We run cleaning contracts in station halls and building lobbies, and night staff are hard to find. We need an autonomous floor scrubber-dryer, with a wall dock where it looks after itself between runs.

1. Volume: 1,500 sets (robot and dock) a year.
2. Scrub a path at least 380 mm wide, take up loose grit, and leave the floor dry in straights and in curves.
3. Pass an 800 mm door opening and turn round in a 1,400 mm aisle. Neither unit may be higher than 1,250 mm.
4. Travel at 0.9 m/s or more, and climb 7 % ramps with its water on board.
5. Payload 30 kg of water, clean and dirty together, with at least 18 litres of clean water at the start.
6. Two hours of cleaning on a charge. Power on board is 24 V, to suit our service chargers.
7. Keep scrubbing and drying over bumps and dips of 10 mm.
8. Charge, fill and empty itself at the dock. The wall offers 230 V, cold water at G1/2 and an open waste pipe 350 mm above the floor. With the dock out of order, staff must be able to do all three by hand.
9. It works among the public: it slows near obstacles, and after touching a person it stops before any hard part reaches them. Both units have an emergency stop. A dead robot can be pushed away.
10. Cleaning staff change brushes and squeegee on site with hand tools, without tipping the robot.
11. Robot and dock together weigh no more than 175 kg without water.

The maker builds cleaning machines. It has sheet-metal, machining, welding, coating and assembly shops, and buys castings, forgings, extrusions, mouldings of every kind, rubber, springs, printed parts, electronics and drives from outside.

**Design reasoning**

**What the brief loads onto the wheels**

Allow 20 kg of the 175 kg for the dock. The robot is then 155 kg, or 185 kg with 30 kg of water.

- Ramp: 185 × 9.81 × 0.07 = 127 N.
- Rolling, at 2 %: 36 N.
- Bump: if the robot drives into a wall, the structure must take the drives' full push.
- Waste: the pipe is 350 mm up, so dirty water must be stored above that to run out by itself.

**Layout: what decides where things go**

Coordinates are in mm from the floor under the drive axle, with the front toward −y.

| Question | Chosen | Alternative | Why it loses |
|---|---|---|---|
| Drive axle | Two driven wheels near the middle, castors in front; the side brushes sweep a radius of 603 | Axle 250 further back | Radius 832, so it needs 1,664 to turn; the aisle has 1,400 |
| Scrubbing | Two rollers of 100 diameter, 428 long, under a hood 243 deep | One disc of about 430 | Only about 260 is free between castors and wheel guards; a disc also doesn't throw grit into a tray |
| Tanks | On a shelf 490 up, above the battery | On the floor plate, 260 up | Its outlet lies below the waste pipe and needs a pump |
| Squeegee | Trailing arm, swinging 30° each way | Fixed to the frame | In a curve of 0.5 m radius the floor crosses it at atan(306/500) = 31°; water runs along the blade toward a tip, away from the suction opening |

The stack sets the height: floor plate at 255, battery to 450, shelf at 490, tanks to 844, lid at about 1,000. The high tanks raise the centre of mass, which is the price of draining without a pump.

**Drives**

Each wheel of 200 diameter needs (127 + 36)/2 × 0.1 = 8.2 N·m on the ramp. A 0.48 N·m motor through a 30:1 reducer at 90 % gives 13 N·m. That leaves 97 N for the drag of brushes and squeegee. At 3,000 rpm the wheel turns at 100 rpm, or 1.05 m/s.

For the bearings I put the whole robot on two wheels, 907 N each. The wheel's middle is 53 outside the outer 6204 bearing, and the bearings are 24 apart:

- Outer bearing: 907 × 77/24 = 2.9 kN, against a static rating of about 6.6 kN.
- Axle, 20 diameter: 907 × 53/785 = 61 MPa in stainless 303; doubled for the shoulder's notch, 122 against a fatigue strength of about 240.

Spring-applied brakes hold the robot when power is cut. A handle under the lid releases both by cable, so that a dead robot can be pushed.

**Pressing on an uneven floor**

Deck and squeegee use the same parallel links, 150 long, and the same 750 N actuators. The lift is 2 × 150 × sin 8° = 42. The stroke is 60, so at full stroke the actuator's pin has run 18 down a slot of 42. Each unit can then sink 18 or rise 24 with the floor.

The deck weighs an estimated 125 N. A 1.4 N/mm spring adds 53 N on a level floor, 39 N in a 10 mm dip and 67 N on a 10 mm bump.

Each roller has a 200 W motor and a 20:60 toothed belt. The pull is 0.64 N·m / 9.55 mm = 67 N, and about 120 N at peak current; the belt's rating has to be checked against that.

**Drying and water**

Two curved blades lead the water to a 40 bore hose and a 180 mbar blower. The cleaning board holds the blower at 85 % speed, which leaves about 130 mbar, because at full suction the battery lasts only 1.8 h. The beam hangs on two knobs in open slots, so a hooked tip pulls it off.

Both tanks come from one mould. Inside they measure about 400 × 176, and the clean one holds an estimated 21 litres up to its float valve. The dirty one holds 18, up to the ball float that shuts the suction. Two moulded ties join the broad sides against water and vacuum.

**Among people**

Pressure-sensing edges 11 thick cover the front, the side doors and the tail. The tail's edge runs forward along both flanks to the doors, because a turning robot swings the skirt beside its wheels into people. The lidar limits speed to 0.15 m/s within 0.6 m of an obstacle ahead. Slowing to that takes (1.05² − 0.15²) × 185/(2 × 0.6) = 167 N; the drives give 260. The two 1 N·m brakes act through 30:1 with 600 N at the floor, and stop 185 kg in 0.15² × 185/(2 × 600) = 3.5 mm; with the relays' delay I estimate 7 to 8. That needs grip of a third of the robot's weight, which wet tyres may lack, and the edge spends part of its 11 on switching and squeezed rubber. If tests show too little left, the edges must be thicker or the 0.15 m/s lower.

Hard parts above the tail's edge should therefore lie its full 11 inside its face, which stands at 317. The handle rises 67 and the drain hose's cuff sits in a low clip, so both end at 306. The handle has its 11; at the cuff the edge already bends round the corner, which leaves only about 10, still more than the 8 of the stop. A handle of 70 would leave 8, and a cuff 6 further out only 4. The hose below the cuff reaches 315, but it is soft.

Behind the bumper lies a steel hoop of 24 × 6, which takes the drives' peak push of 2 × 30/0.1 = 600 N into the frame. Even at its end, 136 beyond a stay, it sees 600 × 136/576 = 142 MPa; S235 yields at 235.

**Pieces and processes at 1,500 a year**

| Family | Material | Process | What it asks of the shape |
|---|---|---|---|
| Body covers, lid, dock housing | ABS | Injection moulding | Walls of 4, draft, and slotted holes in the frame for shrinkage. Thermoforming shapes one face only, and wells and pegs would be glued on |
| Bumper, skirt | PC-ABS | Injection moulding | Pulled upright; walls lean 1.5° and 2.5° |
| Frame, shelf, top deck, dock frame | S235 | Laser cut, bent, welded, coated | Weld nuts in thin sheet, tapped holes in thick plate |
| Deck and squeegee metalwork | Stainless 304 | Laser cut, bent or rolled, welded | Stands in detergent without paint |
| Wheel housings, bearing cups | 6061-T6 | Turned | Bearing seats in the turned bore |
| Axles, roller stubs | Stainless 303 | Turned | Flats and keyways milled |
| Tanks | HDPE | Rotational moulding | Loose heights, so necks slide in rubber collars |
| Side doors | 5052 | Laser cut | Flat |
| Blades | Natural rubber | Die cut | Laid round their arcs |

**Bought in**

Motors, reducers, brakes, bearings, castors, actuators, blower, pump, lidar, cameras, safety relay and charger are bought. The battery is 25.6 V, 80 Ah, or 2,048 Wh. All loads at once take 1,700 W, which is 66 A behind an 80 A fuse.

**Leads and hoses**

The traction drive's power cables stay low, near the floor plate; the cleaning board's supply and most signal cables climb the bulkhead. The suction hose lies in a bow that pays out as the squeegee drops and swings. Spills under the lid are held by a rim and run down a hose to the floor.

**Building and servicing it**

1. Weld and coat the frame; hang actuators, squeegee arm and the bench-built deck.
2. Fit drives, castors and side brush motors.
3. Fit power units and battery, then shelf and boards.
4. Screw on bumper and skirt; set in tanks and blower; close with the top deck.
5. Fit covers and lid, then squeegee beam, tray, rollers and doors.

In service a roller slides out sideways, behind a door with two screws and an idler plate with three thumb screws. The boards come out forward on one plate, once the two front covers are off.

**Check against the brief**

| Need | Verdict |
|---|---|
| 380 path, grit, dry floor | Width met, 428; pickup and drying to be tested, with the blower at 85 % speed |
| 800 door | Met: 703 over the blades; a swung tip reaches 363 from the middle |
| 1,400 aisle | Met, about 1,206 |
| 1,250 high | Met: robot about 1,005, dock about 1,108 |
| 0.9 m/s | Met, 1.05 |
| 7 % ramp | Torque met for travel; scrubbing uphill to be tested |
| 30 kg of water, 18 litres clean | Met: 39 and 21 litres by estimate |
| Two hours | Not shown: with the blower at 85 % speed, 0.9 × 2,048/860 W = 2.1 h, only 7 % over on an estimated load. If the measured draw is higher, the battery must grow. Full suction takes 1,030 W and would give 1.8 h |
| 24 V | Met |
| 10 mm bumps and dips | Deck's travel met, 24 up and 18 down. Drying not shown: drive wheels on a bump lift the frame over the squeegee's support wheels by 10 × 589/395 = 14.9, within the 18, but the tilt takes 2.8 of the 3 by which the blades lie over. If they leave streaks, the support wheels must move nearer to the blades |
| Dock services | Docking to be tested, also with the squeegee left swung, which then meets the dock first. By hand: filling neck, dump hose and charging socket |
| Stop on touch | Missed in turns: the flanks have their sensing edge, but how fast the robot may turn beside people isn't worked out. Missed at the squeegee: its tip wheels stand about 46 outside the side edges, and swung to its stop it reaches about 24 behind the rear edge. In front, at the doors, and at the handle and the drain hose's cuff to be tested on a wet floor: 7 to 8 estimated with full grip, 11 available less the edge's own needs, at the cuff about 10 |
| Emergency stops, pushing | Stops met, except the dock's while docking. Pushing to be tested: a robot that dies while scrubbing drags its lowered deck and squeegee along |
| Brush and squeegee change | Missed for the side brushes: their screws face the floor, 38 up. Rollers and squeegee met |
| 175 kg | 146 estimated, to be weighed |

Trade-offs I accept:

- In dips the front roller brushes the side brushes' tufts aside.
- The dirty tank fills before the clean one is used up if nearly all water is recovered, so the robot must dock early.
- With the lid open and a tank full it tips at an estimated 14°; a 7 % ramp has 4°.

One I don't accept: when docking, the dock's stop acts through the robot's controller; the rear sensing edge backs it up.

**To be done next**

The model below doesn't have the changes of points 2 to 4 yet. All five points hold up its release.

1. Work out how fast the robot may turn beside people, and set that limit in its controller.
2. Give the squeegee a sensing edge of its own, round tips and rear; swung, it reaches 363 + 11 = 374 from the middle, and the door leaves 400. It must also centre itself when raised, to clear the dock.
3. Let the dock's stop block reversing through the robot's safety relay, over a fail-safe link.
4. Make the side brushes snap on, to be pulled off by hand. Only 20 is free below their hubs, so the snap and the grip for it have to be worked out.
5. Test whether the floor still dries with the blower at 85 % speed, also over bumps, whether the battery lasts two hours, and whether the robot stops within its edges' travel on a wet floor.

design.py (build123d, millimetres) builds the pieces and their assembly, and ends with product, the parts list, where each made piece names the folder of its shop programs. Its other words: bodies: what moves as one, the first standing still; joins: how the copies of a body hold; joints: a tree, each at 0 in the pose drawn; stops: copies that meet at the end of a range; loops: pins that close a linkage; couples: gears, screws, belts and cables; rolls: how it runs on the floor; springs: their two ends; cables: drawn only; order: each copy with the way it comes from, and how far; show: about six seconds of the product at work; along: threaded on before the wire is fixed; carries: the load of its use; yearly: how many are made in a year; spec: the ratings, loads, sizes and flows of such a product; drives: what moves each axis; tools: tool points with their payload. Part 1 of 5:

FILE: design.py
"""Autonomous floor scrubber-dryer with its wall dock, parked: deck and squeegee are up. The front is toward -y, the origin under the drive axle."""
import math
from functools import cache

from build123d import *


# ---------------------------------------------------------------- the skin
WALL = 4
SPLIT_Y = -130  # front and rear mouldings meet at the widest line
SEAM = 1
DRAFT = 1
SHUT_LEAN = 5  # lean of the faces on which a mould's halves close
ROOT_R, WELL_R = 2, 1.5  # half a wall, in the corners where a moulding's walls meet and at its thinner screw wells
BODY_Z = 203
# Rings from the hem to the crest: height at the end, height at the widest line, half width, reach from the widest line, depth of the corner, its fullness.
FRONT = [(170, 170, 279, 380, 122, 3.1), (300, 300, 277, 385, 132, 3.1), (470, 470, 271, 385, 160, 3.0), (610, 610, 264, 378, 190, 2.9), (750, 760, 253, 364, 220, 2.75),
         (850, 875, 240, 348, 228, 2.65), (900, 935, 230, 337, 228, 2.6), (924, 963, 223, 327, 225, 2.6), (942, 980, 213, 311, 218, 2.65), (956, 990, 196, 285, 215, 2.7),
         (978, 996, 147, 205, 155, 2.7), (992, 999, 85, 110, 82, 2.7), (1000, 1000, 16, 16, 12, 2.5)]
REAR = [(170, 170, 279, 425, 130, 3.2), (300, 300, 277, 428, 135, 3.2), (470, 470, 271, 427, 140, 3.2), (610, 610, 264, 422, 145, 3.2), (755, 760, 253, 414, 150, 3.2),
        (865, 875, 240, 404, 150, 3.2), (922, 935, 230, 396, 150, 3.2), (946, 963, 223, 388, 148, 3.2), (962, 980, 213, 374, 144, 3.2), (972, 990, 196, 350, 136, 3.2),
        (984, 996, 147, 255, 110, 3.0), (993, 999, 85, 135, 70, 2.8), (1000, 1000, 16, 16, 12, 2.5)]
RINGS = [2, 3, 5, 11, 6, 3, 2, 2, 2, 2, 2, 2]  # sections between one row and the next
LEVELS = [k + j / count for k, count in enumerate(RINGS) for j in range(count)] + [len(RINGS)]
STATIONS = [0, 3, 6, 8, 10, 11.5, 13, 14.5, 16, 17.5, 19, 21, 23, 25, 27, 29, 31, 33, 35, 37, 38.5, 40]  # closer together at the scoop's flanks
ACROSS = [-k / 40 for k in STATIONS[:0:-1]] + [k / 40 for k in STATIONS]
LID_ROW = 9
CROWN_ARCHES = [(-421, 72), (-400, 126), (-360, 164), (-300, 188), (-230, 199), (-165, 203), (-80, 203), (-20, 201), (40, 198)]  # y, half width
CROWN_ACROSS = (0.15, 0.45, 0.7, 0.88, 1)
FLANK_BOW = 4
SCOOP_TOP, SCOOP_DEEPEST, SCOOP_FOOT, SCOOP_DEPTH = 842, 790, 640, 34
SCOOP_HALF_TOP, SCOOP_HALF_FOOT, SCOOP_BLEND = 124, 84, 40
# The edge between white and grey, seen from the side (y, z): from the chin to the widest line, and on to the back.
SHIELD_EDGE = [(-540, 562), (-508, 610), (-477, 652), (-440, 696), (-390, 746), (-330, 792), (-250, 832), (-125, 868)]
CAP_EDGE = [(-135, 868), (100, 853), (320, 836)]
CHIN_Z, LAND_Y, LAND_W = 611, -505, 9  # behind its chin the shield has a square land for the gate, which lies in a notch of the front shell


def ease(t):
    t = min(max(t, 0), 1)
    return t * t * (3 - 2 * t)


def row_at(rows, v):
    """The ring at v (row number and fraction), on curves through the rows that never overshoot them."""
    steps = [math.dist((a[0], a[3]), (b[0], b[3])) for a, b in zip(rows, rows[1:])]
    if rows is REAR:
        steps = [math.dist((a[0], a[3]), (b[0], b[3])) for a, b in zip(FRONT, FRONT[1:])]
    rates = [[(q - p) / h for p, q in zip(a, b)] for a, b, h in zip(rows, rows[1:], steps)]
    slopes = [rates[0], *([2 * p * q / (p + q) if p * q > 0 else 0 for p, q in zip(a, b)] for a, b in zip(rates, rates[1:])), rates[-1]]
    k = min(max(int(v), 0), len(steps) - 1)
    t, h = v - k, steps[k]
    return [(1 + 2 * t) * (1 - t) ** 2 * a + t * (1 - t) ** 2 * h * p + t * t * (3 - 2 * t) * b + t * t * (t - 1) * h * q
            for a, b, p, q in zip(rows[k], rows[k + 1], slopes[k], slopes[k + 1])]


def scoop(x, z):
    """How deep the shield is scooped out under the slanted camera."""
    along = min(max((z - SCOOP_FOOT) / (SCOOP_DEEPEST - SCOOP_FOOT), 0), 1.2)
    half = SCOOP_HALF_FOOT + (SCOOP_HALF_TOP - SCOOP_HALF_FOOT) * math.sin(along * math.pi / 2.4)
    return SCOOP_DEPTH * along ** 1.25 * ease((SCOOP_TOP - z) / (SCOOP_TOP - SCOOP_DEEPEST)) * ease((half - abs(x)) / SCOOP_BLEND)


def skin_point(way, u, v):
    """A point of the front (way -1) or rear (1) skin: u runs from the middle (0) over the corner (0.8) to the widest line (1), v up the rows."""
    z_end, z_side, half, reach, corner, n = row_at(FRONT if way < 0 else REAR, v)
    turn = min(abs(u) / 0.8, 1) * math.pi / 2
    a, b = 0.55 * math.sin(turn), math.cos(turn)
    size = (a ** n + b ** n) ** (1 / n)
    out = (reach - corner + corner * b / size) if abs(u) <= 0.8 else (reach - corner) * (1 - abs(u)) / 0.2
    lean = out * math.tan(math.radians(DRAFT)) + FLANK_BOW * (out / 250) ** 2
    x = math.copysign(a / size * (half - lean * half / 250), u)
    share = out / reach
    z = z_side + (z_end - z_side) * (0.2 * share + 0.8 * share * abs(share))
    return Vector(x, SPLIT_Y + way * out + (scoop(x, z) if way < 0 else 0), z)


def skin_normal(way, u, v):
    across, up = skin_point(way, u + 0.002, v) - skin_point(way, u - 0.002, v), skin_point(way, u, v + 0.01) - skin_point(way, u, v - 0.01)
    return across.cross(up).normalized() * -way


def on_skin(way, x=None, y=None, z=None):
    """The point of the skin with two given coordinates (x >= 0), and its outward normal."""
    wanted = [(k, c) for k, c in enumerate((x, y, z)) if c is not None]
    miss = lambda u, v: [tuple(skin_point(way, u, v))[k] - c for k, c in wanted]
    u, v = min(((i / 20, j / 4) for i in range(21) for j in range(48)), key=lambda p: math.hypot(*miss(*p)))
    for _ in range(12):
        (p, q), (pu, qu), (pv, qv) = miss(u, v), miss(u + 1e-4, v), miss(u, v + 1e-4)
        a, b, c, d = (pu - p) / 1e-4, (pv - p) / 1e-4, (qu - q) / 1e-4, (qv - q) / 1e-4
        u, v = u - (d * p - b * q) / (a * d - b * c), v - (a * q - c * p) / (a * d - b * c)
    return skin_point(way, u, v), skin_normal(way, u, v)


def ring(way, v, depth):
    """The points of one half of a section, depth under the outer face; the first and the last section are flat."""
    if v == len(RINGS):
        return [skin_point(way, u, v) - Vector(0, 0, depth) for u in ACROSS]
    points = [skin_point(way, u, v) - skin_normal(way, u, v) * depth for u in ACROSS]
    return points if v else [Vector(p.X, p.Y, FRONT[0][0] - depth) for p in points]


@cache
def skin(way, depth=0):
    """The front or rear half of the body as a solid, depth under the outer face; it runs a little past the widest line."""
    sections = []
    for v in LEVELS:
        points = ring(way, v, depth)
        points[0].Y = points[-1].Y = SPLIT_Y - way * (0.3 + depth / 10)
        sections.append(Wire([Edge.make_spline(points, parameters=ACROSS), Edge.make_line(points[-1], points[0])]))
    return Solid.make_loft(sections)


@cache
def crown_points():
    """Arches across the top of both halves, a little wider than the lid: points of the skin with their normals."""
    arches = []
    for y, half in CROWN_ARCHES:
        right = [on_skin(-1 if y < SPLIT_Y else 1, x=half * u, y=y) for u in CROWN_ACROSS]
        arches.append([(Vector(-p.X, p.Y, p.Z), Vector(-n.X, n.Y, n.Z)) for p, n in right[::-1]] + right)
    return arches


@cache
def crown(depth):
    """The top of the body as one solid, from which the lid is cut."""
    sections, knots = [], [-u for u in CROWN_ACROSS[::-1]] + list(CROWN_ACROSS)
    for arch in crown_points():
        points = [Vector(p.X - n.X * depth / 2, p.Y, p.Z - depth * (1 - n.X * n.X / 2) / n.Z) for p, n in arch]
        foot = [Vector(p.X, p.Y, 915 - depth) for p in (points[-1], points[0])]
        sections.append(Wire([Edge.make_spline(points, parameters=knots), *Wire.make_polygon([points[-1], *foot, points[0]], close=False).edges()]))
    return Solid.make_loft(sections)


# ---------------------------------------------------------------- body mouldings
BULK_Y, BACK_Y = -430, 235  # the frame's two upright faces that the shells are screwed to
SHELL_PEGS = [(s * x, z) for s in (-1, 1) for x, z in ((229, 300), (214, 502))]  # they find holes in the bulkhead
SHIELD_PEGS, SHIELD_BOSSES, PEG_HOLE = [(s * 182, 740) for s in (-1, 1)], [(s * 124, 895) for s in (-1, 1)], 8.5  # its screws are reached under the lid
SHRINK_PLAY = 1.5  # a wide moulding is located on its left side; the holes on its right are slots that give so much each way
# Along the side seam each cover is screwed from outside to the tabs of a steel rib: whether they point forward (-1) or back, and their heights.
SEAM_TABS = {"front shell": (-1, (300, 570, 780)), "rear shell": (1, (340, 610, 820)), "shield": (-1, (886,)), "rear cap": (1, (916,))}
TAB_REACH, TAB_H, TAB_PLAY, SEAM_HOLE = 18, 20, 0.15, 4.5
REAR_WELLS = [(s * 130, 320) for s in (-1, 1)]
HANDLE_X, HANDLE_Z, POCKET_Y = 130, 790, 255  # a pocket leaves 32 for the fingers behind the bar
CONTACT_Z, LINK_Z, FILLER_AT, DRAIN_AT = 380, 435, (-116, 400), (116, 400)  # the water couplings lie well to the side of the pads
REAR_WINDOW_Y, REAR_WINDOW_Z, REAR_TILT = 281, 667, 30
VENTS = [(s * 60, 535 + 14 * k) for s in (-1, 1) for k in range(5)]
LINK_HOLE, DUMP_X, DUMP_EXIT_Z, CLIP_Y, CLIP_Z = 25, 203, 400, 253, 780  # the dump hose leaves by the rear corner and stands in a clip
WINDOW_Z, WINDOW_W, WINDOW_H, WINDOW_Y = 868, 56, 24, -464
PANE_T, BEZEL_W, BEZEL_T = 2, 4, 2
BEZEL_OUTSIDE, BEZEL_INSIDE = (WINDOW_W, WINDOW_H, 4), (WINDOW_W - 2 * BEZEL_W, WINDOW_H - 2 * BEZEL_W, 2)
SLOT_Z, SLOT_H, SLOT_Y, SLOT_TILT = 817, 13, -456, 40
DIMPLE_Y, DIMPLE_Z, DIMPLE_R = -441, 939, 19
POD_X, POD_Z, POD_PITCH, POD_HOLE = 118, 467, 20, 17
POD_L, POD_W, POD_H, POD_WALL, POD_LAND, SENSOR_DEEP = 56, 34, 9, 2, 1, 18
FLANK_POD_Y = (-400, -178)
LID_BACK, LID_GAP = 20, 3
STOP_Y, STOP_FLOOR, GRIP_Y, GRIP_FLOOR = -265, 982, -325, 950
GRIP_W, GRIP_L = 86, 32
GRIP_HOOK, RIB_W = 22, 2.2  # the fingers hook so far forward under the lid's skin
HINGE_Y, HINGE_Z, HINGE_X, HINGE_LEAF, HINGE_HOLES = -25, 976, 60, 5, (-10, 10)
HINGE_REACH, HINGE_SPAN = 18, 26
LEAF_HOLES = [(x, -HINGE_REACH - k * HINGE_SPAN) for x in HINGE_HOLES for k in (0, 1)]  # two rows take the hinge's 2.3 N m as 44 N along each screw
BUFFER_AT, BUFFER_TOP = (60, -385), 940
SCREEN_Y, SCREEN_W, SCREEN_L, PLINTH_Z, SCREEN_FLOOR = 130, 262, 160, 998, 982
SCREEN_LEAD = 24  # hole for the screen's lead
CAP_SCREWS = [(s * 116, SCREEN_Y + t * 55) for s in (-1, 1) for t in (-1, 1)]


def facing(y, way=1):
    """An upright plane at y that faces way along y; its sketch axes are x and z (z runs down when way is 1)."""
    return Plane((0, y, 0), (1, 0, 0), (0, way, 0))


def slab(y0, y1, z0=0, z1=1200):
    return Solid.make_box(800, y1 - y0, z1 - z0, Plane((-400, y0, z0)))


def peg(at, way, d0, d1, length):
    """A drafted round from at along way."""
    return Solid.make_cone(d0 / 2, d1 / 2, length, Plane(at, z_dir=way))


def lofted_peg(at, way, d0, d1, length):
    """The same as a loft, for where it runs out through the lofted skin."""
    foot = Plane(at, z_dir=way)
    return Solid.make_loft([Wire.make_circle((d0 + (d1 - d0) * t) / 2, foot.offset(length * t)) for t in (0, 0.5, 1)])


def side_zone(edge, lift, z_far):
    """All that lies between a seam, raised by lift, and the height z_far."""
    with BuildPart() as zone:
        with BuildSketch(Plane.YZ):
            with BuildLine():
                line = Spline([(y, z + lift) for y, z in edge])
                Polyline(line @ 1, (edge[-1][0], z_far), (edge[0][0], z_far), line @ 0)
            make_face()
        extrude(amount=400, both=True)
    return zone.part


def funnel(plane, w, h, r, length, taper):
    """A drafted opening of w x h from plane."""
    with BuildPart() as hole:
        with BuildSketch(plane):
            RectangleRounded(w, h, r)
        extrude(amount=length, taper=taper)
    return hole.part


def lofted_funnel(plane, w, h, r, length, taper):
    """The same as a loft, for where it runs out through the lofted skin."""
    with BuildPart() as hole:
        for t in (0, 0.5, 1):
            grow = -t * length * math.tan(math.radians(taper))
            with BuildSketch(plane.offset(t * length)):
                RectangleRounded(w + 2 * grow, h + 2 * grow, r + grow)
        loft()
    return hole.part


def eased(recess, way, r):
    """A pocket or well that opens along way, with the edge of its floor rounded."""
    with BuildPart() as body:
        add(recess)
        fillet(body.faces().sort_by(Axis((0, 0, 0), way))[0].edges(), r)
    return body.part


def lid_zone(gap):
    """The lid's outline, grown by gap, as a prism; it narrows toward the hinges."""
    half = FRONT[LID_ROW][2]
    points = [skin_point(-1, k / 10, LID_ROW) for k in range(-10, 11)]
    points = [(p.X * (half + gap) / half, p.Y + gap * (p.Y - SPLIT_Y) / FRONT[LID_ROW][3]) for p in points]
    with BuildPart() as zone:
        with BuildSketch(Plane.XY.offset(935)) as plan:
            with BuildLine():
                Spline(points)
                Polyline(points[-1], (half - 12 + gap, LID_BACK + gap), (12 - half - gap, LID_BACK + gap), points[0])
            make_face()
            fillet(plan.vertices().group_by(Axis.Y)[-1], 20 + gap)
        extrude(amount=100)
    return zone.part


@cache
def pod_places():
    """Each pod's plane, z out of the skin: the two in front lie level, those on the flanks stand upright."""
    seats = [on_skin(-1, x=POD_X, z=POD_Z), *(on_skin(-1, y=y, z=POD_Z) for y in FLANK_POD_Y)]
    seats = [(Vector(s * p.X, p.Y, p.Z), Vector(s * n.X, n.Y, n.Z)) for p, n in seats for s in (-1, 1)]
    level = [Plane(p + n * 0.3, Vector(0, 0, 1).cross(n), n) for p, n in seats]
    return level[:2] + [Plane(pod.origin, -pod.y_dir, pod.z_dir) for pod in level[2:]]


def pod_holes(pods):
    return [(pod.from_local_coords((s * POD_PITCH / 2, 0, 0)), -pod.z_dir) for pod in pods for s in (-1, 1)]


@cache
def seam_screws(cover):
    """Where that cover's screws stand on the skin, with its normal there."""
    way, heights = SEAM_TABS[cover]
    seats = [on_skin(way, y=SPLIT_Y + way * TAB_REACH, z=z) for z in heights]
    return [(Vector(s * p.X, p.Y, p.Z), Vector(s * n.X, n.Y, n.Z)) for p, n in seats for s in (-1, 1)]


def seam_holes(cover):
    return [Solid.make_cylinder(SEAM_HOLE / 2, 8, Plane(p + n * 2, z_dir=-n)) for p, n in seam_screws(cover)]


def cored(outer, room, cuts):
    """A moulding: its outer body, less the room inside it and what is open."""
    with BuildPart() as shell:
        add(outer)
        for cut in (*cuts, room):
            add(cut, mode=Mode.SUBTRACT)
    return shell.part


def front_room(pegs, bosses=()):
    """The inside of the front skin, round its hollow pegs and screw bosses."""
    with BuildPart() as room:
        add(skin(-1, WALL))
        for x, z in [*pegs, *bosses]:
            length, nose = BULK_Y - on_skin(-1, x=abs(x), z=z)[0].Y, 9 * ((x, z) in pegs)
            add(lofted_peg((x, BULK_Y, z), (0, -1, 0), 10, 12, 80), mode=Mode.SUBTRACT)
            if nose:
                add(peg((x, BULK_Y, z), (0, 1, 0), PEG_HOLE - 0.5, PEG_HOLE - 1.5, nose), mode=Mode.SUBTRACT)
            add(peg((x, BULK_Y + 1 + nose, z), (0, -1, 0), *((4.6, 3.8) if nose else (3.8, 3.3)), length - 5 + nose))
    return room.part


def front_shell_form():
    notch = funnel(Plane((0, LAND_Y + 5, CHIN_Z + 7.5), (1, 0, 0), (0, -1, 0)), LAND_W + 6, 16, 2, 15, -DRAFT)
    return skin(-1), front_room(SHELL_PEGS), [side_zone(SHIELD_EDGE, 0, 1100), notch, slab(-600, 0, 100, BODY_Z), slab(SPLIT_Y - SEAM / 2, 0)]


def make_front_shell():
    outer, room, (top, notch, *ends) = front_shell_form()
    with BuildPart() as shell:
        add(cored(outer, room, [top.fuse(notch), *ends]))
        add([Solid.make_cylinder(POD_HOLE / 2, 12, Plane(at - way * 2, z_dir=way)) for at, way in pod_holes(pod_places())], mode=Mode.SUBTRACT)
        add(seam_holes("front shell"), mode=Mode.SUBTRACT)
    return shell.part


SLOT_PLANE = Plane((0, SLOT_Y, SLOT_Z), (1, 0, 0), (0, -math.cos(math.radians(SLOT_TILT)), -math.sin(math.radians(SLOT_TILT))))
WINDOW_PLANE = Plane((0, WINDOW_Y, WINDOW_Z), (1, 0, 0), (0, -1, 0))
REAR_WINDOW = Plane((0, REAR_WINDOW_Y, REAR_WINDOW_Z), (1, 0, 0), (0, 1, 0))


def shield_form():
    dimple = lambda grow: peg((0, DIMPLE_Y, DIMPLE_Z - grow), (0, -0.12, 1), 2 * (DIMPLE_R + grow) - 4, 2 * (DIMPLE_R + grow) + 4, 36)
    with BuildPart() as outer:
        add(skin(-1))
        add(dimple(0), mode=Mode.SUBTRACT)
        add(lofted_funnel(WINDOW_PLANE.offset(-6), WINDOW_W - 2, WINDOW_H - 2, 3, 26, -12), mode=Mode.SUBTRACT)
        add(lofted_funnel(Plane((0, SLOT_Y + 14, SLOT_Z), (1, 0, 0), (0, -1, 0)), WINDOW_W - 2, SLOT_H - 2, 2, 40, -2), mode=Mode.SUBTRACT)
    with BuildPart() as collar:  # seat of the slanted pane
        add(lofted_funnel(Plane((0, SLOT_Y + 14, SLOT_Z), (1, 0, 0), (0, -1, 0)), WINDOW_W + 4, SLOT_H + 4, 5, 40, -2))
        split(bisect_by=SLOT_PLANE, keep=Keep.TOP)
    with BuildPart() as room:
        add(front_room(SHIELD_PEGS, SHIELD_BOSSES))
        add([dimple(WALL), collar.part, lofted_funnel(WINDOW_PLANE, WINDOW_W + 8, WINDOW_H + 8, 7, 20, -12)], mode=Mode.SUBTRACT)
    with BuildPart() as below:
        add([side_zone([(y + 0.7, z) for y, z in SHIELD_EDGE], 1.5 * SEAM, 100), slab(-530, -490, 500, CHIN_Z)])
        with Locations((0, LAND_Y, CHIN_Z)):
            Box(LAND_W, 10, 10, align=(Align.CENTER, Align.MAX, Align.MIN), mode=Mode.SUBTRACT)
    return outer.part, room.part, [below.part, lid_zone(LID_GAP), slab(SPLIT_Y - SEAM / 2, 0)]


def make_shield():
    with BuildPart() as cover:
        add(cored(*shield_form()))
        add(seam_holes("shield"), mode=Mode.SUBTRACT)
    return cover.part


def rear_shell_form():
    wells = [(x, z, 15, WELL_R) for x, z in REAR_WELLS] + [(s * HANDLE_X, HANDLE_Z, 24, 1) for s in (-1, 1)]
    pocket = lambda grow: eased(funnel(Plane((0, POCKET_Y - grow, HANDLE_Z - 4), (1, 0, 0), (0, 1, 0)), 200 + 2 * grow, 76 + 2 * grow, 16 + grow, 45, -4), (0, 1, 0), ROOT_R + grow)
    pad = lambda wall: lofted_peg((DUMP_X, CLIP_Y - wall, CLIP_Z), (0, -1, 0), 26 - 2 * wall, 30 - 2 * wall, 60)
    with BuildPart() as outer:
        add([skin(1), pad(0)])
        add([pocket(0), lofted_funnel(REAR_WINDOW.offset(-6), WINDOW_W - 2, WINDOW_H - 2, 3, 26, -12)], mode=Mode.SUBTRACT)
        for x, z, d, r in wells:
            add(eased(lofted_peg((x, BACK_Y + WALL, z), (0, 1, 0), d, d + 4, 80), (0, 1, 0), r), mode=Mode.SUBTRACT)
    with BuildPart() as room:
        add([skin(1, WALL), pad(WALL)])
        add([pocket(WALL - 0.5), *(lofted_peg((x, BACK_Y, z), (0, 1, 0), d + 6, d + 10, 80) for x, z, d, _ in wells)], mode=Mode.SUBTRACT)
        fillet(room.edges(Select.NEW), ROOT_R)
        add(lofted_funnel(REAR_WINDOW, WINDOW_W + 8, WINDOW_H + 8, 7, 20, -12), mode=Mode.SUBTRACT)
    opening = lambda x, z, w, h, r: funnel(Plane((x, BACK_Y + 5, z), (1, 0, 0), (0, 1, 0)), w, h, r, 70, -1)
    openings = [opening(0, CONTACT_Z, 124, 44, 6), opening(DUMP_X, DUMP_EXIT_Z, 44, 132, 21), *(opening(x, z, 44, 44, 21) for x, z in (FILLER_AT, DRAIN_AT)),
                *(opening(x, z, 50, 5, 2) for x, z in VENTS)]
    openings += [peg((x, BACK_Y - 2, z), (0, 1, 0), 6.6, 6.8, 8) for x, z, *_ in wells] + [peg((DUMP_X, CLIP_Y - 6, CLIP_Z), (0, 1, 0), 4.5, 4.7, 8)]
    return outer.part, room.part, [side_zone(CAP_EDGE, 0, 1100), slab(-200, 400, 100, BODY_Z), slab(-200, SPLIT_Y + SEAM / 2), Compound(openings)]


def make_rear_shell():
    with BuildPart() as cover:
        add(cored(*rear_shell_form()))
        add(seam_holes("rear shell"), mode=Mode.SUBTRACT)
        add(Solid.make_cylinder(LINK_HOLE / 2, 80, Plane((0, BACK_Y, LINK_Z), z_dir=(0, 1, 0))), mode=Mode.SUBTRACT)
    return cover.part


def rear_cap_form():
    plinth = lambda less, top: funnel(Plane((0, SCREEN_Y, top), (1, 0, 0), (0, 0, -1)), SCREEN_W + 22 - 2 * less, SCREEN_L + 22 - 2 * less, 18 - less, 58, -25)
    recess = lambda more: eased(funnel(Plane((0, SCREEN_Y, SCREEN_FLOOR - more)), SCREEN_W + 1 + 2 * more, SCREEN_L + 1 + 2 * more, 7 + more, 30, -1), (0, 0, 1), ROOT_R + more)
    with BuildPart() as outer:
        add(skin(1))
        add(plinth(0, PLINTH_Z))
        fillet(outer.edges(Select.NEW), ROOT_R)
        add(recess(0), mode=Mode.SUBTRACT)
    with BuildPart() as room:
        add([skin(1, WALL), plinth(2.6, PLINTH_Z - WALL)])
        add(recess(WALL), mode=Mode.SUBTRACT)
        fillet(room.faces().filter_by(Plane.XY).sort_by_distance((SCREEN_W / 2 + 6, SCREEN_Y, PLINTH_Z))[0].edges(), ROOT_R)
    holes = [peg((x, y, SCREEN_FLOOR - 6), (0, 0, 1), 5.7, 5.5, 8) for x, y in CAP_SCREWS]
    return outer.part, room.part, [side_zone(CAP_EDGE, SEAM, 100), lid_zone(LID_GAP), slab(-200, SPLIT_Y + SEAM / 2), Compound(holes)]


def make_rear_cap():
    with BuildPart() as cover:
        add(cored(*rear_cap_form()))
        add(seam_holes("rear cap"), mode=Mode.SUBTRACT)
        add(Solid.make_cylinder(SCREEN_LEAD / 2, 8, Plane((0, SCREEN_Y, SCREEN_FLOOR - 6))), mode=Mode.SUBTRACT)
    return cover.part


GRIP_PLANE = Plane((0, GRIP_Y - GRIP_HOOK / 2, GRIP_FLOOR))
GRIP_ROOM = (GRIP_W + 4, GRIP_L + GRIP_HOOK + 4, 16)
GRIP_SHEET, GRIP_DRAIN, GRIP_DRAIN_AT = (GRIP_ROOM[0] + 8, GRIP_ROOM[1] + 8, GRIP_ROOM[2] + 4), 5, (0, 6 - GRIP_ROOM[1] / 2)


def lid_form():
    """The grip is an opening over a walled room that runs on under the skin, which so makes a lip to lift by."""
    well = lambda grow: lofted_peg((0, STOP_Y, STOP_FLOOR - grow), (0, 0, 1), 42 + 2 * grow, 56 + 2 * grow, 26)
    with BuildPart() as outer:
        add(crown(0))
        add(well(0), mode=Mode.SUBTRACT)
    seat, (w, length, r) = HINGE_Z + HINGE_LEAF, GRIP_ROOM
    with BuildPart() as wall:
        add(lofted_funnel(GRIP_PLANE, w + 2 * RIB_W, length + 2 * RIB_W, r + RIB_W, 40, -0.5))
        add(lofted_funnel(GRIP_PLANE.offset(-1), w, length, r, 42, 0.5), mode=Mode.SUBTRACT)
    with BuildPart() as mount:  # four bosses for a hinge, tied by ribs that run on along the lid
        add([peg((x, HINGE_Y + y, seat), (0, 0, 1), 8, 8.8, 22) for x, y in LEAF_HOLES])
        add([funnel(Plane((x, HINGE_Y - HINGE_REACH - HINGE_SPAN, seat + 1)), RIB_W, 2 * HINGE_SPAN, 1, 20, -0.5) for x in HINGE_HOLES])
        add([peg((x, HINGE_Y + y, seat), (0, 0, 1), 2.8, 2.6, 11.5) for x, y in LEAF_HOLES], mode=Mode.SUBTRACT)
    with BuildPart() as room:  # ribs stop it when open, posts land on the buffers
        add(crown(WALL))
        add([wall.part, well(3.5)], mode=Mode.SUBTRACT)
        for s in (-1, 1):
            add(mount.part.moved(Pos(s * HINGE_X)), mode=Mode.SUBTRACT)
            add(funnel(Plane((s * 30, HINGE_Y + 22, seat + 2.5)), 2.5, 36, 1, 20, -0.5), mode=Mode.SUBTRACT)
            add(funnel(Plane((s * BUFFER_AT[0], BUFFER_AT[1], BUFFER_TOP)), 2.5, 16, 1, 36, -0.5), mode=Mode.SUBTRACT)
    return outer.part, room.part, [slab(-600, 400, 890, 1010).cut(lid_zone(0)), lofted_funnel(Plane((0, GRIP_Y, GRIP_FLOOR + 14)), GRIP_W, GRIP_L, 15, 30, 1),
                                   peg((0, STOP_Y, STOP_FLOOR - 5), (0, 0, 1), 22.4, 22.3, 6)]  # a 22.3 hole for a 22 mm stop button


def make_lid():
    return cored(*lid_form())


def make_grip_floor():
    """Cemented under the grip's wall; what is splashed in drains to the top deck."""
    with BuildPart() as floor:
        with BuildSketch():
            RectangleRounded(*GRIP_SHEET)
            with Locations(GRIP_DRAIN_AT):
                Circle(GRIP_DRAIN / 2, mode=Mode.SUBTRACT)
        extrude(amount=-PANE_T)
    return floor.part


def pod_dome(wall):
    with BuildPart() as dome:
        with BuildSketch():
            SlotOverall(POD_L - 2.25 * wall, POD_W - 2.25 * wall)
        extrude(amount=POD_LAND, taper=DRAFT)
        extrude(dome.faces().sort_by(Axis.Z)[-1], POD_H - POD_LAND - wall, taper=30)
        fillet(dome.edges().group_by(Axis.Z)[-1], 3 - wall)
    return dome.part


def make_pod():
    with BuildPart() as pod:
        add(pod_dome(0))
        add(pod_dome(POD_WALL), mode=Mode.SUBTRACT)
        for s in (-1, 1):
            add(peg((s * POD_PITCH / 2, 0, -6), (0, 0, 1), POD_HOLE - 0.4, POD_HOLE - 0.1, 14))
            add(peg((s * POD_PITCH / 2, 0, -6), (0, 0, 1), 14.05, 14.35, 15), mode=Mode.SUBTRACT)
            add(peg((s * POD_PITCH / 2, 0, POD_H - 1), (0, 0, 1), 17, 17.1, 2), mode=Mode.SUBTRACT)
    return pod.part


def make_pane(w, h):
    with BuildPart() as pane:
        with BuildSketch():
            RectangleRounded(w, h, 4)
        extrude(amount=PANE_T)
    return pane.part


def make_window_pane():
    return make_pane(WINDOW_W + 8, WINDOW_H + 8)


def make_window_bezel():
    """The black frame that seals the camera's pane in its recess."""
    with BuildPart() as bezel:
        with BuildSketch():
            RectangleRounded(*BEZEL_OUTSIDE)
            RectangleRounded(*BEZEL_INSIDE, mode=Mode.SUBTRACT)
        extrude(amount=BEZEL_T)
    return bezel.part


def make_slot_pane():
    return make_pane(WINDOW_W + 6, SLOT_H + 10)


# ---------------------------------------------------------------- base
BASE_HALF, BASE_FRONT, BASE_REAR, BASE_Z, BASE_SEAM_Y = 292, -544, 312, 34, -380
BASE_CROWN, BASE_CORNER = 19, 105
STRIP_Z, STRIP_H, STRIP_T = 145, 26, 3
LEDGE_Z, SKIRT_TOP = 183, 202
EDGE_H, EDGE_T, EDGE_Z = 24, 11, 35
FLOOR_Z, FLOOR_T, NOSE_Z, NOSE_T = 255, 5, 100, 8
BUMPER_WELLS = [(s * 118, -474) for s in (-1, 1)]
BUMPER_POSTS = [(s * 246, -394) for s in (-1, 1)]
LEAD_HOLE, BUMPER_LEADS, DOOR_LEAD = 6, [(1, -420, 160), (1, -404, 47)], (-75, 47)  # side, y and z of the holes behind strip and edges
SKIRT_LEAN, ARCH_Z = 2.5, 132
# A door in each flank spans two posts. Rollers, idler plates and tray pass between these and under the skirt, with the deck raised or lowered
DOOR_T, DOOR_SEAT, DOOR_TOP, DOOR_REAR, DOOR_POSTS = 4, 4.2, 168, -56, (-368, -105)
DOOR_SCREW_Z, SKIRT_SCREW_Z = 100, 179
DOOR_SCREWS, SKIRT_SCREWS = ([(y, z) for y in DOOR_POSTS] for z in (DOOR_SCREW_Z, SKIRT_SCREW_Z))
LEDGE_RAMP = (BASE_SEAM_Y - 10, BASE_SEAM_Y - 80)
REAR_EDGE_Z, REAR_LEAD_X = 156, 150
SKIRT_POSTS = [(s * 205, 232) for s in (-1, 1)]


def base_plan(inset, z=0):
    half, front, rear = BASE_HALF - inset, BASE_FRONT + inset, BASE_REAR - inset
    crown_rise = BASE_CROWN * (half / BASE_HALF) ** 2
    with BuildSketch(Plane.XY.offset(z)) as plan:
        with BuildLine():
            ThreePointArc((-half, front + crown_rise), (0, front), (half, front + crown_rise))
            Polyline((half, front + crown_rise), (half, rear), (-half, rear), (-half, front + crown_rise))
        make_face()
        fillet(plan.vertices().filter_by(lambda v: abs(abs(v.X) - half) < 0.01), BASE_CORNER - inset)
    return plan.sketch


def base_band(inset, z0, z1, taper):
    with BuildPart() as band:
        loft([base_plan(inset, z0), base_plan(inset + (z1 - z0) * math.tan(math.radians(taper)), z1)], ruled=True)
    return band.part


def post(x, y, inside):
    """A hollow post from the ledge up to the floor plate, screwed from below: its outside, or its hollow."""
    return peg((x, y, FLOOR_Z - WALL * inside), (0, 0, -1), 17 - 6 * inside, 19 - 6 * inside, 59)


def post_slot(x, y):
    """The hole for a post's M5 screw: a slot across the robot, which takes up the scatter of the moulding's width."""
    return funnel(Plane((x, y, FLOOR_Z - 6)), 5.7 + SHRINK_PLAY, 5.7, 2.5, 8, DRAFT)


def bumper_body(wall):
    """The bumper's outside, or the room in it: a step carries the light strip, and the ledge climbs to the hem behind the lidar's slit."""
    with BuildPart() as top:
        add(base_band(5.8 + wall, STRIP_Z - 20, 230, 1.5))
        with BuildSketch(Plane.YZ):
            with BuildLine():
                high, low = (LEDGE_RAMP[0], SKIRT_TOP - wall), (LEDGE_RAMP[1], LEDGE_Z - wall)
                Polyline(low, (-600, LEDGE_Z - wall), (-600, 0), (-280 + wall, 0), (-280 + wall, SKIRT_TOP - wall), high)
                Spline(high, low, tangents=((-1, 0), (-1, 0)))
            make_face()
        extrude(amount=400, both=True, mode=Mode.INTERSECT)
        fillet([e for e in top.edges() if e.bounding_box().min.Z > LEDGE_Z - wall - 1 and e.center().Y < -285 and (abs(e.center().X) > 100 or e.center().Y < -500)],
               11 - wall)
        add(base_band(wall, BASE_Z - wall, STRIP_Z - wall, 1.5))
    return top.part


def bumper_form():
    well = lambda x, y, inside: peg((x, y, NOSE_Z + NOSE_T + WALL * inside), (0, 0, 1), 18 - 6 * inside, 21 - 6 * inside, 80)
    with BuildPart() as outer:
        add(bumper_body(0))
        add([peg((x, y, FLOOR_Z), (0, 0, -1), 17, 19.5, 74) for x, y in BUMPER_POSTS])
        add([well(x, y, True) for x, y in BUMPER_WELLS], mode=Mode.SUBTRACT)
    with BuildPart() as room:
        add(bumper_body(WALL))
        add([peg((x, y, FLOOR_Z - WALL), (0, 0, -1), 11, 13.5, 74) for x, y in BUMPER_POSTS])
        add([well(x, y, False) for x, y in BUMPER_WELLS], mode=Mode.SUBTRACT)
    with BuildPart() as opening:  # round the lidar, the frame and the deck
        with BuildSketch(Plane.XY.offset(170)) as plan:
            half = [(100, -495), (102, -456), (134, -456), (136, -490), (200, -478), (230, -446), (230, -270)]
            Polygon(*half, *[(-x, y) for x, y in half[::-1]], align=None)
            fillet(plan.vertices(), 6)
        extrude(amount=40)
    holes = [peg((x, y, NOSE_Z + NOSE_T - 2), (0, 0, 1), 5.7, 5.5, 8) for x, y in BUMPER_WELLS] + [post_slot(x, y) for x, y in BUMPER_POSTS]
    return outer.part, room.part, [slab(BASE_SEAM_Y - SEAM / 2, 400), opening.part, Compound(holes)]


def make_bumper():
    with BuildPart() as bumper:
        add(cored(*bumper_form()))
        add([Solid.make_cylinder(LEAD_HOLE / 2, 24, Plane((s * (BASE_HALF + 2), y, z), z_dir=(-s, 0, 0))) for s, y, z in BUMPER_LEADS], mode=Mode.SUBTRACT)
    return bumper.part


def skirt_body(wall):
    with BuildPart() as body:
        add(base_band(wall, BASE_Z - wall, SKIRT_TOP - wall, SKIRT_LEAN))
        fillet(body.edges().group_by(Axis.Z)[-1], 11 - wall)
        add([post(x, y, bool(wall)) for x, y in SKIRT_POSTS])
    return body.part


def skirt_form():
    with BuildPart() as opening:
        with BuildSketch(Plane.XY.offset(190)):
            add(base_plan(24))
            with Locations(*SKIRT_POSTS):
                Circle(11, mode=Mode.SUBTRACT)
            with Locations(*[(x + math.copysign(40, x), y) for x, y in SKIRT_POSTS]):
                Rectangle(80, 22, mode=Mode.SUBTRACT)
        extrude(amount=20)
    with BuildPart() as arch:  # over the doors and the wheels; the squeegee swings out under it
        with BuildSketch(Plane.YZ):
            Polygon((-600, 20), (400, 20), (400, 150), (DOOR_REAR + 3, ARCH_Z), (DOOR_REAR + SEAM, DOOR_TOP), (-600, DOOR_TOP), align=None)
        extrude(amount=400, both=True)
    holes = [post_slot(x, y) for x, y in SKIRT_POSTS]
    return skirt_body(0), skirt_body(WALL), [slab(-600, BASE_SEAM_Y + SEAM / 2), arch.part, opening.part, Compound(holes)]


def make_skirt():
    with BuildPart() as skirt:
        add(cored(*skirt_form()))
        add(Solid.make_cylinder(LEAD_HOLE / 2, 16, Plane((REAR_LEAD_X, BASE_REAR, REAR_EDGE_Z + EDGE_H / 2), z_dir=(0, -1, 0))), mode=Mode.SUBTRACT)
        add([cut for s in (-1, 1) for cut in holes(flank(s, 0), WALL + 2, (SEAM_HOLE, SKIRT_SCREWS))], mode=Mode.SUBTRACT)
    return skirt.part


def flank(side, depth):
    """A plane so deep under the skirt's leaning side; its sketch axes are y and the height."""
    lean = math.radians(SKIRT_LEAN)
    up, out = Vector(-side * math.sin(lean), 0, math.cos(lean)), Vector(side * math.cos(lean), 0, math.sin(lean))
    return Plane(Vector(side * BASE_HALF, 0, BASE_Z) - up * BASE_Z - out * depth, (0, 1, 0), out * side)


def make_side_door():
    with BuildPart() as door:
        with BuildSketch() as face:
            Polygon((BASE_SEAM_Y + SEAM, BASE_Z), (DOOR_REAR, BASE_Z), (DOOR_REAR, DOOR_TOP - SEAM), (BASE_SEAM_Y + SEAM, DOOR_TOP - SEAM), align=None)
            fillet(face.vertices(), 4)
            with Locations(*DOOR_SCREWS):
                Circle(2.5, mode=Mode.SUBTRACT)
            with Locations(DOOR_LEAD):
                Circle(LEAD_HOLE / 2, mode=Mode.SUBTRACT)
        extrude(amount=DOOR_T / 2, both=True)
    return door.part


def wrap(inset, thick, z0, z1, y0, y1, round_off, lean=1.5):
    """A strip that lies round the base on its drafted wall."""
    with BuildPart() as strip:
        add(base_band(inset - thick, z0, z1, lean))
        fillet(strip.edges().group_by(Axis.Z)[-1] + strip.edges().group_by(Axis.Z)[0], round_off)
        add([base_band(inset - 2 * math.tan(math.radians(lean)), z0 - 2, z1 + 2, lean), slab(y1, 400), slab(-700, y0)], mode=Mode.SUBTRACT)
    return strip.part


def make_light_strip():
    return wrap(5.8 + 20 * math.tan(math.radians(1.5)), STRIP_T, STRIP_Z, STRIP_Z + STRIP_H, -600, BASE_SEAM_Y - 32, 1)


def make_front_edge():
    return wrap(math.tan(math.radians(1.5)), EDGE_T, EDGE_Z, EDGE_Z + EDGE_H, -600, BASE_SEAM_Y - 14, 7)


def make_rear_edge():
    """Round the tail, and forward along both flanks to the doors."""
    return wrap((REAR_EDGE_Z - BASE_Z) * math.tan(math.radians(SKIRT_LEAN)), EDGE_T, REAR_EDGE_Z, REAR_EDGE_Z + EDGE_H, DOOR_REAR + 4, 390, 7, SKIRT_LEAN)


SIDE_EDGE_Y, SIDE_EDGE_L = -212, 304


def make_side_edge():
    with BuildPart() as edge:
        Box(EDGE_T, SIDE_EDGE_L, EDGE_H, align=(Align.MIN, Align.CENTER, Align.MIN))
        fillet(edge.faces().sort_by(Axis.X)[-1].edges(), 7)
    return edge.part


# ---------------------------------------------------------------- dock
DOCK_FRONT, DOCK_BACK, DOCK_W, DOCK_H, DOCK_FOOT = 330, 520, 426, 1108, 6
DOCK_SLANT, DOCK_SLANT_Z, DOCK_CORNER = 50, 985, 88
DOCK_SCREWS = [(s * 160, z) for s in (-1, 1) for z in (120, 860)]
DOCK_PANEL = Plane((0, DOCK_FRONT, DOCK_SLANT_Z), (1, 0, 0), (0, -math.sin(math.radians(DOCK_SLANT)), math.cos(math.radians(DOCK_SLANT))))
DOCK_STOP, DOCK_LAMP = 126, 84  # up the slanted panel
DOCK_HOLES = [(DOCK_STOP, 22.25), (DOCK_LAMP, 8.2)]
DOCK_START = (160, 915)  # the start button, in the face beside the robot


def dock_body(wall):
    with BuildPart() as body:
        with BuildSketch(facing(DOCK_BACK + wall, -1)) as back:
            with Locations((0, DOCK_FOOT + wall)):
                Rectangle(DOCK_W - 2 * wall, DOCK_H - DOCK_FOOT - 2 * wall, align=(Align.CENTER, Align.MIN))
            fillet(back.vertices().group_by(Axis.Y)[-1], DOCK_CORNER - wall)
            fillet(back.vertices().group_by(Axis.Y)[0], 30 - wall)
        extrude(amount=DOCK_BACK - DOCK_FRONT, taper=1.5)
        split(bisect_by=DOCK_PANEL.offset(-wall), keep=Keep.BOTTOM)
        fillet(body.edges().filter_by(Axis.X).filter_by(lambda e: abs(e.center().Z - DOCK_SLANT_Z) < 10), 90 - wall)
        fillet([e for e in body.edges() if e.bounding_box().max.Y < DOCK_BACK - 10 and not (e.geom_type == GeomType.LINE and abs(e.center().X) < 1 and 900 < e.center().Z < 1050)], 22 - wall)
    return body.part


def dock_form():
    wells = lambda less: [peg((x, DOCK_BACK - 23 - less, z), (0, -1, 0), 20 - 1.5 * less, 28 - 1.5 * less, 180) for x, z in DOCK_SCREWS]
    with BuildPart() as outer:
        add(dock_body(0))
        add([eased(well, (0, -1, 0), WELL_R) for well in wells(WALL)], mode=Mode.SUBTRACT)
        add(funnel(DOCK_PANEL.shift_origin(DOCK_PANEL.from_local_coords((0, (DOCK_STOP + DOCK_LAMP) / 2, 0))).offset(-1), 46, 92, 22.5, 2, -50), mode=Mode.SUBTRACT)
    with BuildPart() as room:
        add(dock_body(WALL))
        add([eased(well, (0, -1, 0), WALL) for well in wells(0)], mode=Mode.SUBTRACT)
        fillet(room.edges(Select.NEW), WELL_R)
    opening = lambda x, z, w, h, r: funnel(Plane((x, DOCK_FRONT + 8, z), (1, 0, 0), (0, -1, 0)), w, h, r, 12, -1)
    holes = [peg((x, DOCK_BACK - 21, z), (0, -1, 0), 5.5, 5.7, 8) for x, z in DOCK_SCREWS]
    holes.append(peg((DOCK_START[0], DOCK_FRONT + 5, DOCK_START[1]), (0, -1, 0), 22.3, 22.5, 6))
    notch = funnel(Plane((0, DOCK_BACK - 32, DOCK_FOOT), (1, 0, 0), (0, 1, 0)), 354, 36, 2, 36, -SHUT_LEAN)  # for the frame's foot
    openings = [opening(0, CONTACT_Z, 124, 44, 6), *(opening(x, z, 40, 40, 19) for x, z in (FILLER_AT, DRAIN_AT))]
    return outer.part, room.part, [Compound(openings + holes), notch]


def make_dock_housing():
    with BuildPart() as housing:
        add(cored(*dock_form()))
        with BuildSketch(DOCK_PANEL):
            for up, d in DOCK_HOLES:
                with Locations((0, up)):
                    Circle(d / 2)
        extrude(amount=-6, mode=Mode.SUBTRACT)
        add(holes(facing(DOCK_FRONT, -1), WALL + 2, (LINK_HOLE, [(0, LINK_Z)])), mode=Mode.SUBTRACT)
    return housing.part


# ---------------------------------------------------------------- ways of building
UP = (Align.CENTER, Align.CENTER, Align.MIN)
DOWN = (Align.CENTER, Align.CENTER, Align.MAX)


def both(half):
    """An outline from its right half."""
    return [*half, *[(-x, y) for x, y in half[::-1]]]


def four(dx, dy, x=0, y=0):
    return [(x + s * dx, y + t * dy) for s in (-1, 1) for t in (-1, 1)]


def circle_of(d, angles, x=0, y=0):
    return [(x + d / 2 * math.cos(math.radians(a)), y + d / 2 * math.sin(math.radians(a))) for a in angles]


def outline(plane, corners, r=0):
    with BuildSketch(plane) as sketch:
        Polygon(*corners, align=None)
        if r:
            fillet(sketch.vertices(), r)
    face = sketch.sketch.face()
    return face if face.normal_at().dot(plane.z_dir) > 0 else -face


def bent(plane, path, t):
    """The section of a sheet of thickness t, bent along the middle line path with an inner radius of t."""
    path = [Vector(p) for p in path]
    ways = [(b - a).normalized() for a, b in zip(path, path[1:])]
    sides = [Vector(-w.Y, w.X) for w in ways]
    mitres = [sides[0], *((a + b) / (1 + a.dot(b)) for a, b in zip(sides, sides[1:])), sides[-1]]
    with BuildSketch(plane) as section:
        Polygon(*[p - m * t / 2 for p, m in zip(path, mitres)], *[p + m * t / 2 for p, m in zip(path, mitres)][::-1], align=None)
        for p, m, a, b in zip(path[1:], mitres[1:], ways, ways[1:]):
            inward = m * math.copysign(t / 2, a.cross(b).Z)
            fillet(section.vertices().sort_by_distance(p + inward)[0], t)
            fillet(section.vertices().sort_by_distance(p - inward)[0], 2 * t)
    return section.sketch


def holes(plane, depth, *sets):
    """Round holes through depth on each side of plane: sets of (diameter, places)."""
    return [Solid.make_cylinder(d / 2, 2 * depth, Plane(plane.from_local_coords((x, y, -depth)), plane.x_dir, plane.z_dir)) for d, spots in sets for x, y in spots]


def windows(plane, depth, *sets):
    """Openings through depth on each side of plane: (x, y, width, height, corner radius)."""
    with BuildPart() as cuts:
        with BuildSketch(plane):
            for x, y, w, h, r in sets:
                with Locations((x, y)):
                    RectangleRounded(w, h, r) if r else Rectangle(w, h)
        extrude(amount=depth, both=True)
    return cuts.part


def turned(profile):
    """A round piece about z from its half section (r, z)."""
    with BuildPart() as piece:
        with BuildSketch(Plane.XZ):
            Polygon(*profile, align=None)
        revolve(axis=Axis.Z)
    return piece.part


def sleeve(bore, outside, z0, z1):
    return turned([(bore / 2, z0), (outside / 2, z0), (outside / 2, z1), (bore / 2, z1)])


def at(origin, z=(0, 0, 1), x=None):
    return (Plane(origin, x, z) if x else Plane(origin, z_dir=z)).location


# ---------------------------------------------------------------- frame
FLOOR_TOP, NOSE_TOP = FLOOR_Z + FLOOR_T, NOSE_Z + NOSE_T
RAIL_X, RAIL_T, NOSE_REAR = 178, 6, -360
WHEEL_D, WHEEL_W, TRACK = 200, 50, 440
AXLE_Z = WHEEL_D / 2
HOUSING_D, PILOT_D, DRIVE_PCD, RAIL_ANGLES, TIE_ANGLES = 84, 50, 72, (0, 60, 120, 180), (45, 135, 225, 315)
CASTOR_X, CASTOR_Y, CASTOR_HOLES, CASTOR_TRAIL = 70, -425, (25.75, 30.75), 30
# Two rollers catch the robot if it rears. They ride 25 over the floor, so the tyres keep their grip down a step of 20 and at the foot of a ramp of 10 degrees.
TAIL_Y, TAIL_Z, TAIL_D, TAIL_W = 125, 50, 50, 20
TOE_Z, TOE_H, TOE_T, TOE_HALF, TOE_SCREW_Y = 22, 30, 5, 94, 75  # a bar round each tyre, lower than a shoe's toe
TOE_PATH = [(x, s * y) for s in (-1, 1) for x, y in ((RAIL_X + RAIL_T + TOE_T / 2, TOE_SCREW_Y - 12), (RAIL_X + RAIL_T + TOE_T / 2, TOE_HALF),
                                                      ((TRACK + WHEEL_W) / 2 + 1.5 * TOE_T, TOE_HALF))[::-s]]
HOOP_Z, HOOP_W, HOOP_T, HOOP_INSET, STAY_X, POST_T = 48, 24, 6, WALL + 1.5, 150, 8  # the bumper's wall lands on the hoop after 1
BRUSH_X, BRUSH_Y, BRUSH_R = 235, -432, 108
WORM_HOLES = [(x, y) for x in (-35, 13) for y in (-15, 15)]

LIDAR_Y, LIDAR_HOLES = -462, four(22, 22)
LINK_L, LINK_SWING, LINK_STEP = 150, 8, 45
LINK_REACH, LIFT = LINK_L * math.cos(math.radians(LINK_SWING)), 2 * LINK_L * math.sin(math.radians(LINK_SWING))
CHEEK, CHEEK_T, PIN_HOLE = 50, 4, 8.2  # half the width inside every fork
BRACKET_W, STROKE, FLOAT = 40, 60, 42  # at full stroke the rod's pin stands 18 down a slot of 42: deck and squeegee can sink 18 and rise 24 with the floor
NUT_HOLE = {4: 6, 5: 7, 6: 8}  # for the collars of DIN 929 weld nuts
FORK_Z, FORK_PIN_Z, RAM_OFFSET, RAM_LENGTH, RAM_HEADROOM = 110, 152, 30, 109 + STROKE, 28
LIFT_PIN_Z = FORK_PIN_Z + LINK_STEP
HANGER_Y = {"deck": -106.5, "squeegee": -78}
AWAY = {"deck": -1, "squeegee": 1}
FORK_Y = {k: HANGER_Y[k] + AWAY[k] * LINK_REACH for k in AWAY}
RAM_Y = {k: FORK_Y[k] + AWAY[k] * RAM_OFFSET for k in AWAY}
HANGER_Z, RAM_Z = FORK_PIN_Z + LIFT / 2, LIFT_PIN_Z + LIFT + RAM_LENGTH
SHELF_Z, TOP_Z, SHEET_T, WALL_T = 490, 850, 2.5, 3
SHELF_SCREWS, TOP_SCREWS = [(s * 100, SHELF_Z - 16) for s in (-1, 1)], [(s * 85, TOP_Z + 22) for s in (-1, 1)]
BULK_TOP, BULK_REAR = 925, BULK_Y + WALL_T
CAMERA_HOLES, CAMERA_DEEP = [(-22.5, 0), (22.5, 0)], 20
CAMERA_PLANE = SLOT_PLANE.offset(-4 - CAMERA_DEEP)
REAR_CAMERA = Plane((0, BACK_Y + 18, REAR_WINDOW_Z + 19), (-1, 0, 0), (0, math.cos(math.radians(REAR_TILT)), -math.sin(math.radians(REAR_TILT))))
BATTERY_X, BATTERY_Y, BATTERY_FEET = -20, -90, four(173, 60)
BATTERY_SCREWS = [(x + BATTERY_X, y + BATTERY_Y) for x, y in BATTERY_FEET]
# Units on the floor plate and on the bulkhead: where they stand, and how far their two screws lie from their middle.
ON_FLOOR = {"Traction driver": (135, -300, 82), "Contactor": (-130, -360, 30), "Fuse holder": (-130, -278, 32), "Converter": (170, 120, 48), "Pump": (-150, 84, 42),
            "Water valve": (-228, -30, 24),
            "Cleaning fuse": (-205, -385, 32), "Logic fuse": (-205, -303, 32), "Charge diode": (100, 150, 32), "Speaker": (-118, 180, 38)}
ON_BULKHEAD = {"Computer": (0, 745, 95), "Safety relay": (-110, 390, 48), "Radio module": (110, 390, 38)}
BOARD_Z, COVER_T, COVER_RISE = 600, 1.5, 48
BOARDS = {"Controller board": (-100, BOARD_Z, 130, 90), "Cleaning board": (75, BOARD_Z, 170, 100)}  # middle, size
BOARD_RISE, BOARD_T, STANDOFF = 10, 1.6, 13
ABOVE, BELOW, RIGHT, LEFT, AHEAD, BEHIND = (0, 0, 1), (0, 0, -1), (1, 0, 0), (-1, 0, 0), (0, -1, 0), (0, 1, 0)
# Plugs round the boards: the way that the lead leaves, and its place along that edge from the board's middle.
PLUGS = {
    "Controller board": {**{name: (BELOW, 15 * k - 35) for k, name in enumerate(("supply", "relay", "battery", "light", "drives", "speaker"))},
                         **{name: (ABOVE, 15 * k - 45) for k, name in enumerate(("clean level", "dirty level", "key", "pod 6", "computer", "pod 4", "pod 2"))},
                         **{name: (LEFT, 15 * k - 15) for k, name in enumerate(("pod 1", "pod 3", "pod 5"))}, "dock link": (LEFT, -29.5), "cleaning": (RIGHT, 0)},
    "Cleaning board": {**{name: (BELOW, 13 * k - 65) for k, name in enumerate(("right side brush", "valve", "deck lift", "pump", "squeegee lift", "left side brush"))},
                       "rear roller": (RIGHT, -30), "front roller": (RIGHT, -15), "blower": (RIGHT, 5), "power": (RIGHT, 28.5), "controller": (LEFT, 0)},
}
PEGGED, PEG_INSET = ("supply", "computer"), 4.7  # Micro-Fit 3.0 sockets have a locating peg
PLATE_SCREWS, COVER_SCREWS = four(202, 40, 0, BOARD_Z), four(150, 88, 0, BOARD_Z)
# Both tanks come from one mould, which holds 1 % on their size and 1 on their wall: they have play all round. Their necks slide in rubber collars,
# their fittings stand under rubber boots, and screws in the top deck are run down onto them, so neither seal nor hold depends on their height.
TANK_PLAY, TANK_HEADROOM, TIE_X, TIE_Z, TIE_R = 3, 6, 104, 170, 14
TANK_W, TANK_L, TANK_H, TANK_WALL, TANK_NECK = 410, 186, TOP_Z - SHELF_Z - SHEET_T - TANK_HEADROOM, 5, 24
NECK_D, NECK_Y, SEAT_D, SEAT_DEEP = 120, -16, 113, 16  # a hand goes in; the seat for the cap is milled
CLEAN_Y, DIRTY_Y = -265, -77
PROBE_AT, OUTLET_AT, INLET_AT, SUMP_AT, DUMP_AT = (130, 0), (-172, 59), (-165, 25), (177, 46), (168, -30)  # from the middle of their tank
AIR_PORTS, PORT_Z, AIR_PORT, ELBOW_REACH, SPIGOT = (0, -110), 312, 40, 100, 54  # x of the port from the squeegee, and of the one to the blower
BLOWER_AT, BLOWER_TURN, OUTLET_L, OUTLET_Z, EXHAUST_BEND = (AIR_PORTS[1], DIRTY_Y + TANK_L / 2 + ELBOW_REACH), 60, 88, 122, 24
BLOWER_HOLES = (30, 150, 270)
BLOWER_FEET = circle_of(170, [a + BLOWER_TURN for a in BLOWER_HOLES], *BLOWER_AT)
EXHAUST_AT, = circle_of(2 * (OUTLET_L + EXHAUST_BEND), [90 + BLOWER_TURN], *BLOWER_AT)
ON_FLOOR["Silencer"] = (*EXHAUST_AT, 38)
HOSE_HOLE, SPILL_AT, FILL_HOLE, CABLE_HOLE = (-252, -146), (195, (CLEAN_Y + DIRTY_Y) / 2), (-184, 46), (160, 90)
DECK_PORTS = [(x, y + tank_y) for (x, y), tank_y in ((PROBE_AT, CLEAN_Y), (INLET_AT, CLEAN_Y), (PROBE_AT, DIRTY_Y))]
COLLAR_HOLE, BOOT_HOLE, DUMP_PORT, DUMP_BORE = NECK_D + 14, 36, 40, 32
HOLD_DOWNS = [(s * 90, y) for y in (CLEAN_Y, DIRTY_Y) for s in (-1, 1)]
STRAINER_AT, STRAINER_REACH, STRAINER_PORT_Z, STRAINER_PORTS = (-112, -178), 34, 42, (-14, 14)  # under the lid, above the water: it is opened dry
STRAINER_SCREWS = [(STRAINER_AT[0], STRAINER_AT[1] + s * STRAINER_REACH) for s in (-1, 1)]
CONTROLS_Z, CONTROLS = 905, {"Key switch": -115, "Brake release": 115, "Reset button": -72, "Charge socket": 68}  # on the hinge plate, facing the open lid's hatch
COAMING, COAMING_T, COAMING_H = [(0, -416), (115, -416), (206.5, -320), (206.5, 31), (0, 31)], 3, 12


def board_holes(name):
    w, h = BOARDS[name][2:]
    return four(w / 2 - 5, h / 2 - 5)


def floor_screws(name):
    x, y, reach = ON_FLOOR[name]
    return [(x, y - reach), (x, y + reach)]


def bulkhead_screws(name):
    x, z, reach = ON_BULKHEAD[name]
    return [(x - reach, z), (x + reach, z)]


def make_floor_plate():
    with BuildPart() as plate:
        extrude(outline(Plane.XY.offset(FLOOR_Z), both([(246, -437), (258, -395), (265, -300), (265, -50), (232, 248)]), 10), FLOOR_T)
        top = Plane.XY.offset(FLOOR_TOP)
        add(windows(top, 6, *[(0, RAM_Y[k] + AWAY[k] * 19, 52, 90, 6) for k in AWAY], (0, 200, 150, 56, 24), *[(s * 130, -198, 60, 26, 12) for s in (-1, 1)],
                    *[(s * 85, 32, 36, 26, 12) for s in (-1, 1)], *[(s * 65, -400, 44, 26, 12) for s in (-1, 1)]), mode=Mode.SUBTRACT)
        add(holes(top, 6, (5, BUMPER_POSTS + SKIRT_POSTS + BATTERY_SCREWS), (40, [ON_FLOOR["Speaker"][:2], EXHAUST_AT]),
                  (4, [p for name in ON_FLOOR for p in floor_screws(name)]), (16, [HOSE_HOLE, SPILL_AT])), mode=Mode.SUBTRACT)
    return plate.part


def make_rail():
    with BuildPart() as rail:
        with BuildSketch(Plane.YZ) as side:
            Polygon((-408, NOSE_TOP), (NOSE_REAR, NOSE_TOP), (NOSE_REAR, 238), (-110, 238), (-110, 170), (-TOE_HALF, 140), (-TOE_HALF, TOE_Z), (TOE_HALF, TOE_Z),
                    (TAIL_Y + 16, TAIL_Z - 16), (TAIL_Y + 16, 200), (220, 240), (220, FLOOR_Z), (-408, FLOOR_Z), align=None)
            fillet(side.vertices().filter_by(lambda v: NOSE_TOP + 1 < v.Y < 239 or v.Y < 80), 10)
            with Locations((0, AXLE_Z / 2)):
                SlotCenterToCenter(AXLE_Z, PILOT_D + 0.3, rotation=90, mode=Mode.SUBTRACT)
            with Locations(*circle_of(DRIVE_PCD, RAIL_ANGLES, 0, AXLE_Z)):
                Circle(3.3, mode=Mode.SUBTRACT)
            with Locations((TAIL_Y, TAIL_Z)):
                Circle(5.1, mode=Mode.SUBTRACT)
            with Locations(*[(s * TOE_SCREW_Y, TOE_Z + TOE_H / 2) for s in (-1, 1)]):
                Circle(3, mode=Mode.SUBTRACT)
            with Locations((15, 198)):
                SlotOverall(150, 56, mode=Mode.SUBTRACT)
        extrude(amount=RAIL_T / 2, both=True)
    return rail.part


def make_toe_guard():
    with BuildPart() as guard:
        extrude(bent(Plane.XY, TOE_PATH, TOE_T), TOE_H / 2, both=True)
        add(holes(Plane.YZ.offset(TOE_PATH[0][0]), TOE_T, (5, [(s * TOE_SCREW_Y, 0) for s in (-1, 1)])), mode=Mode.SUBTRACT)
    return guard.part
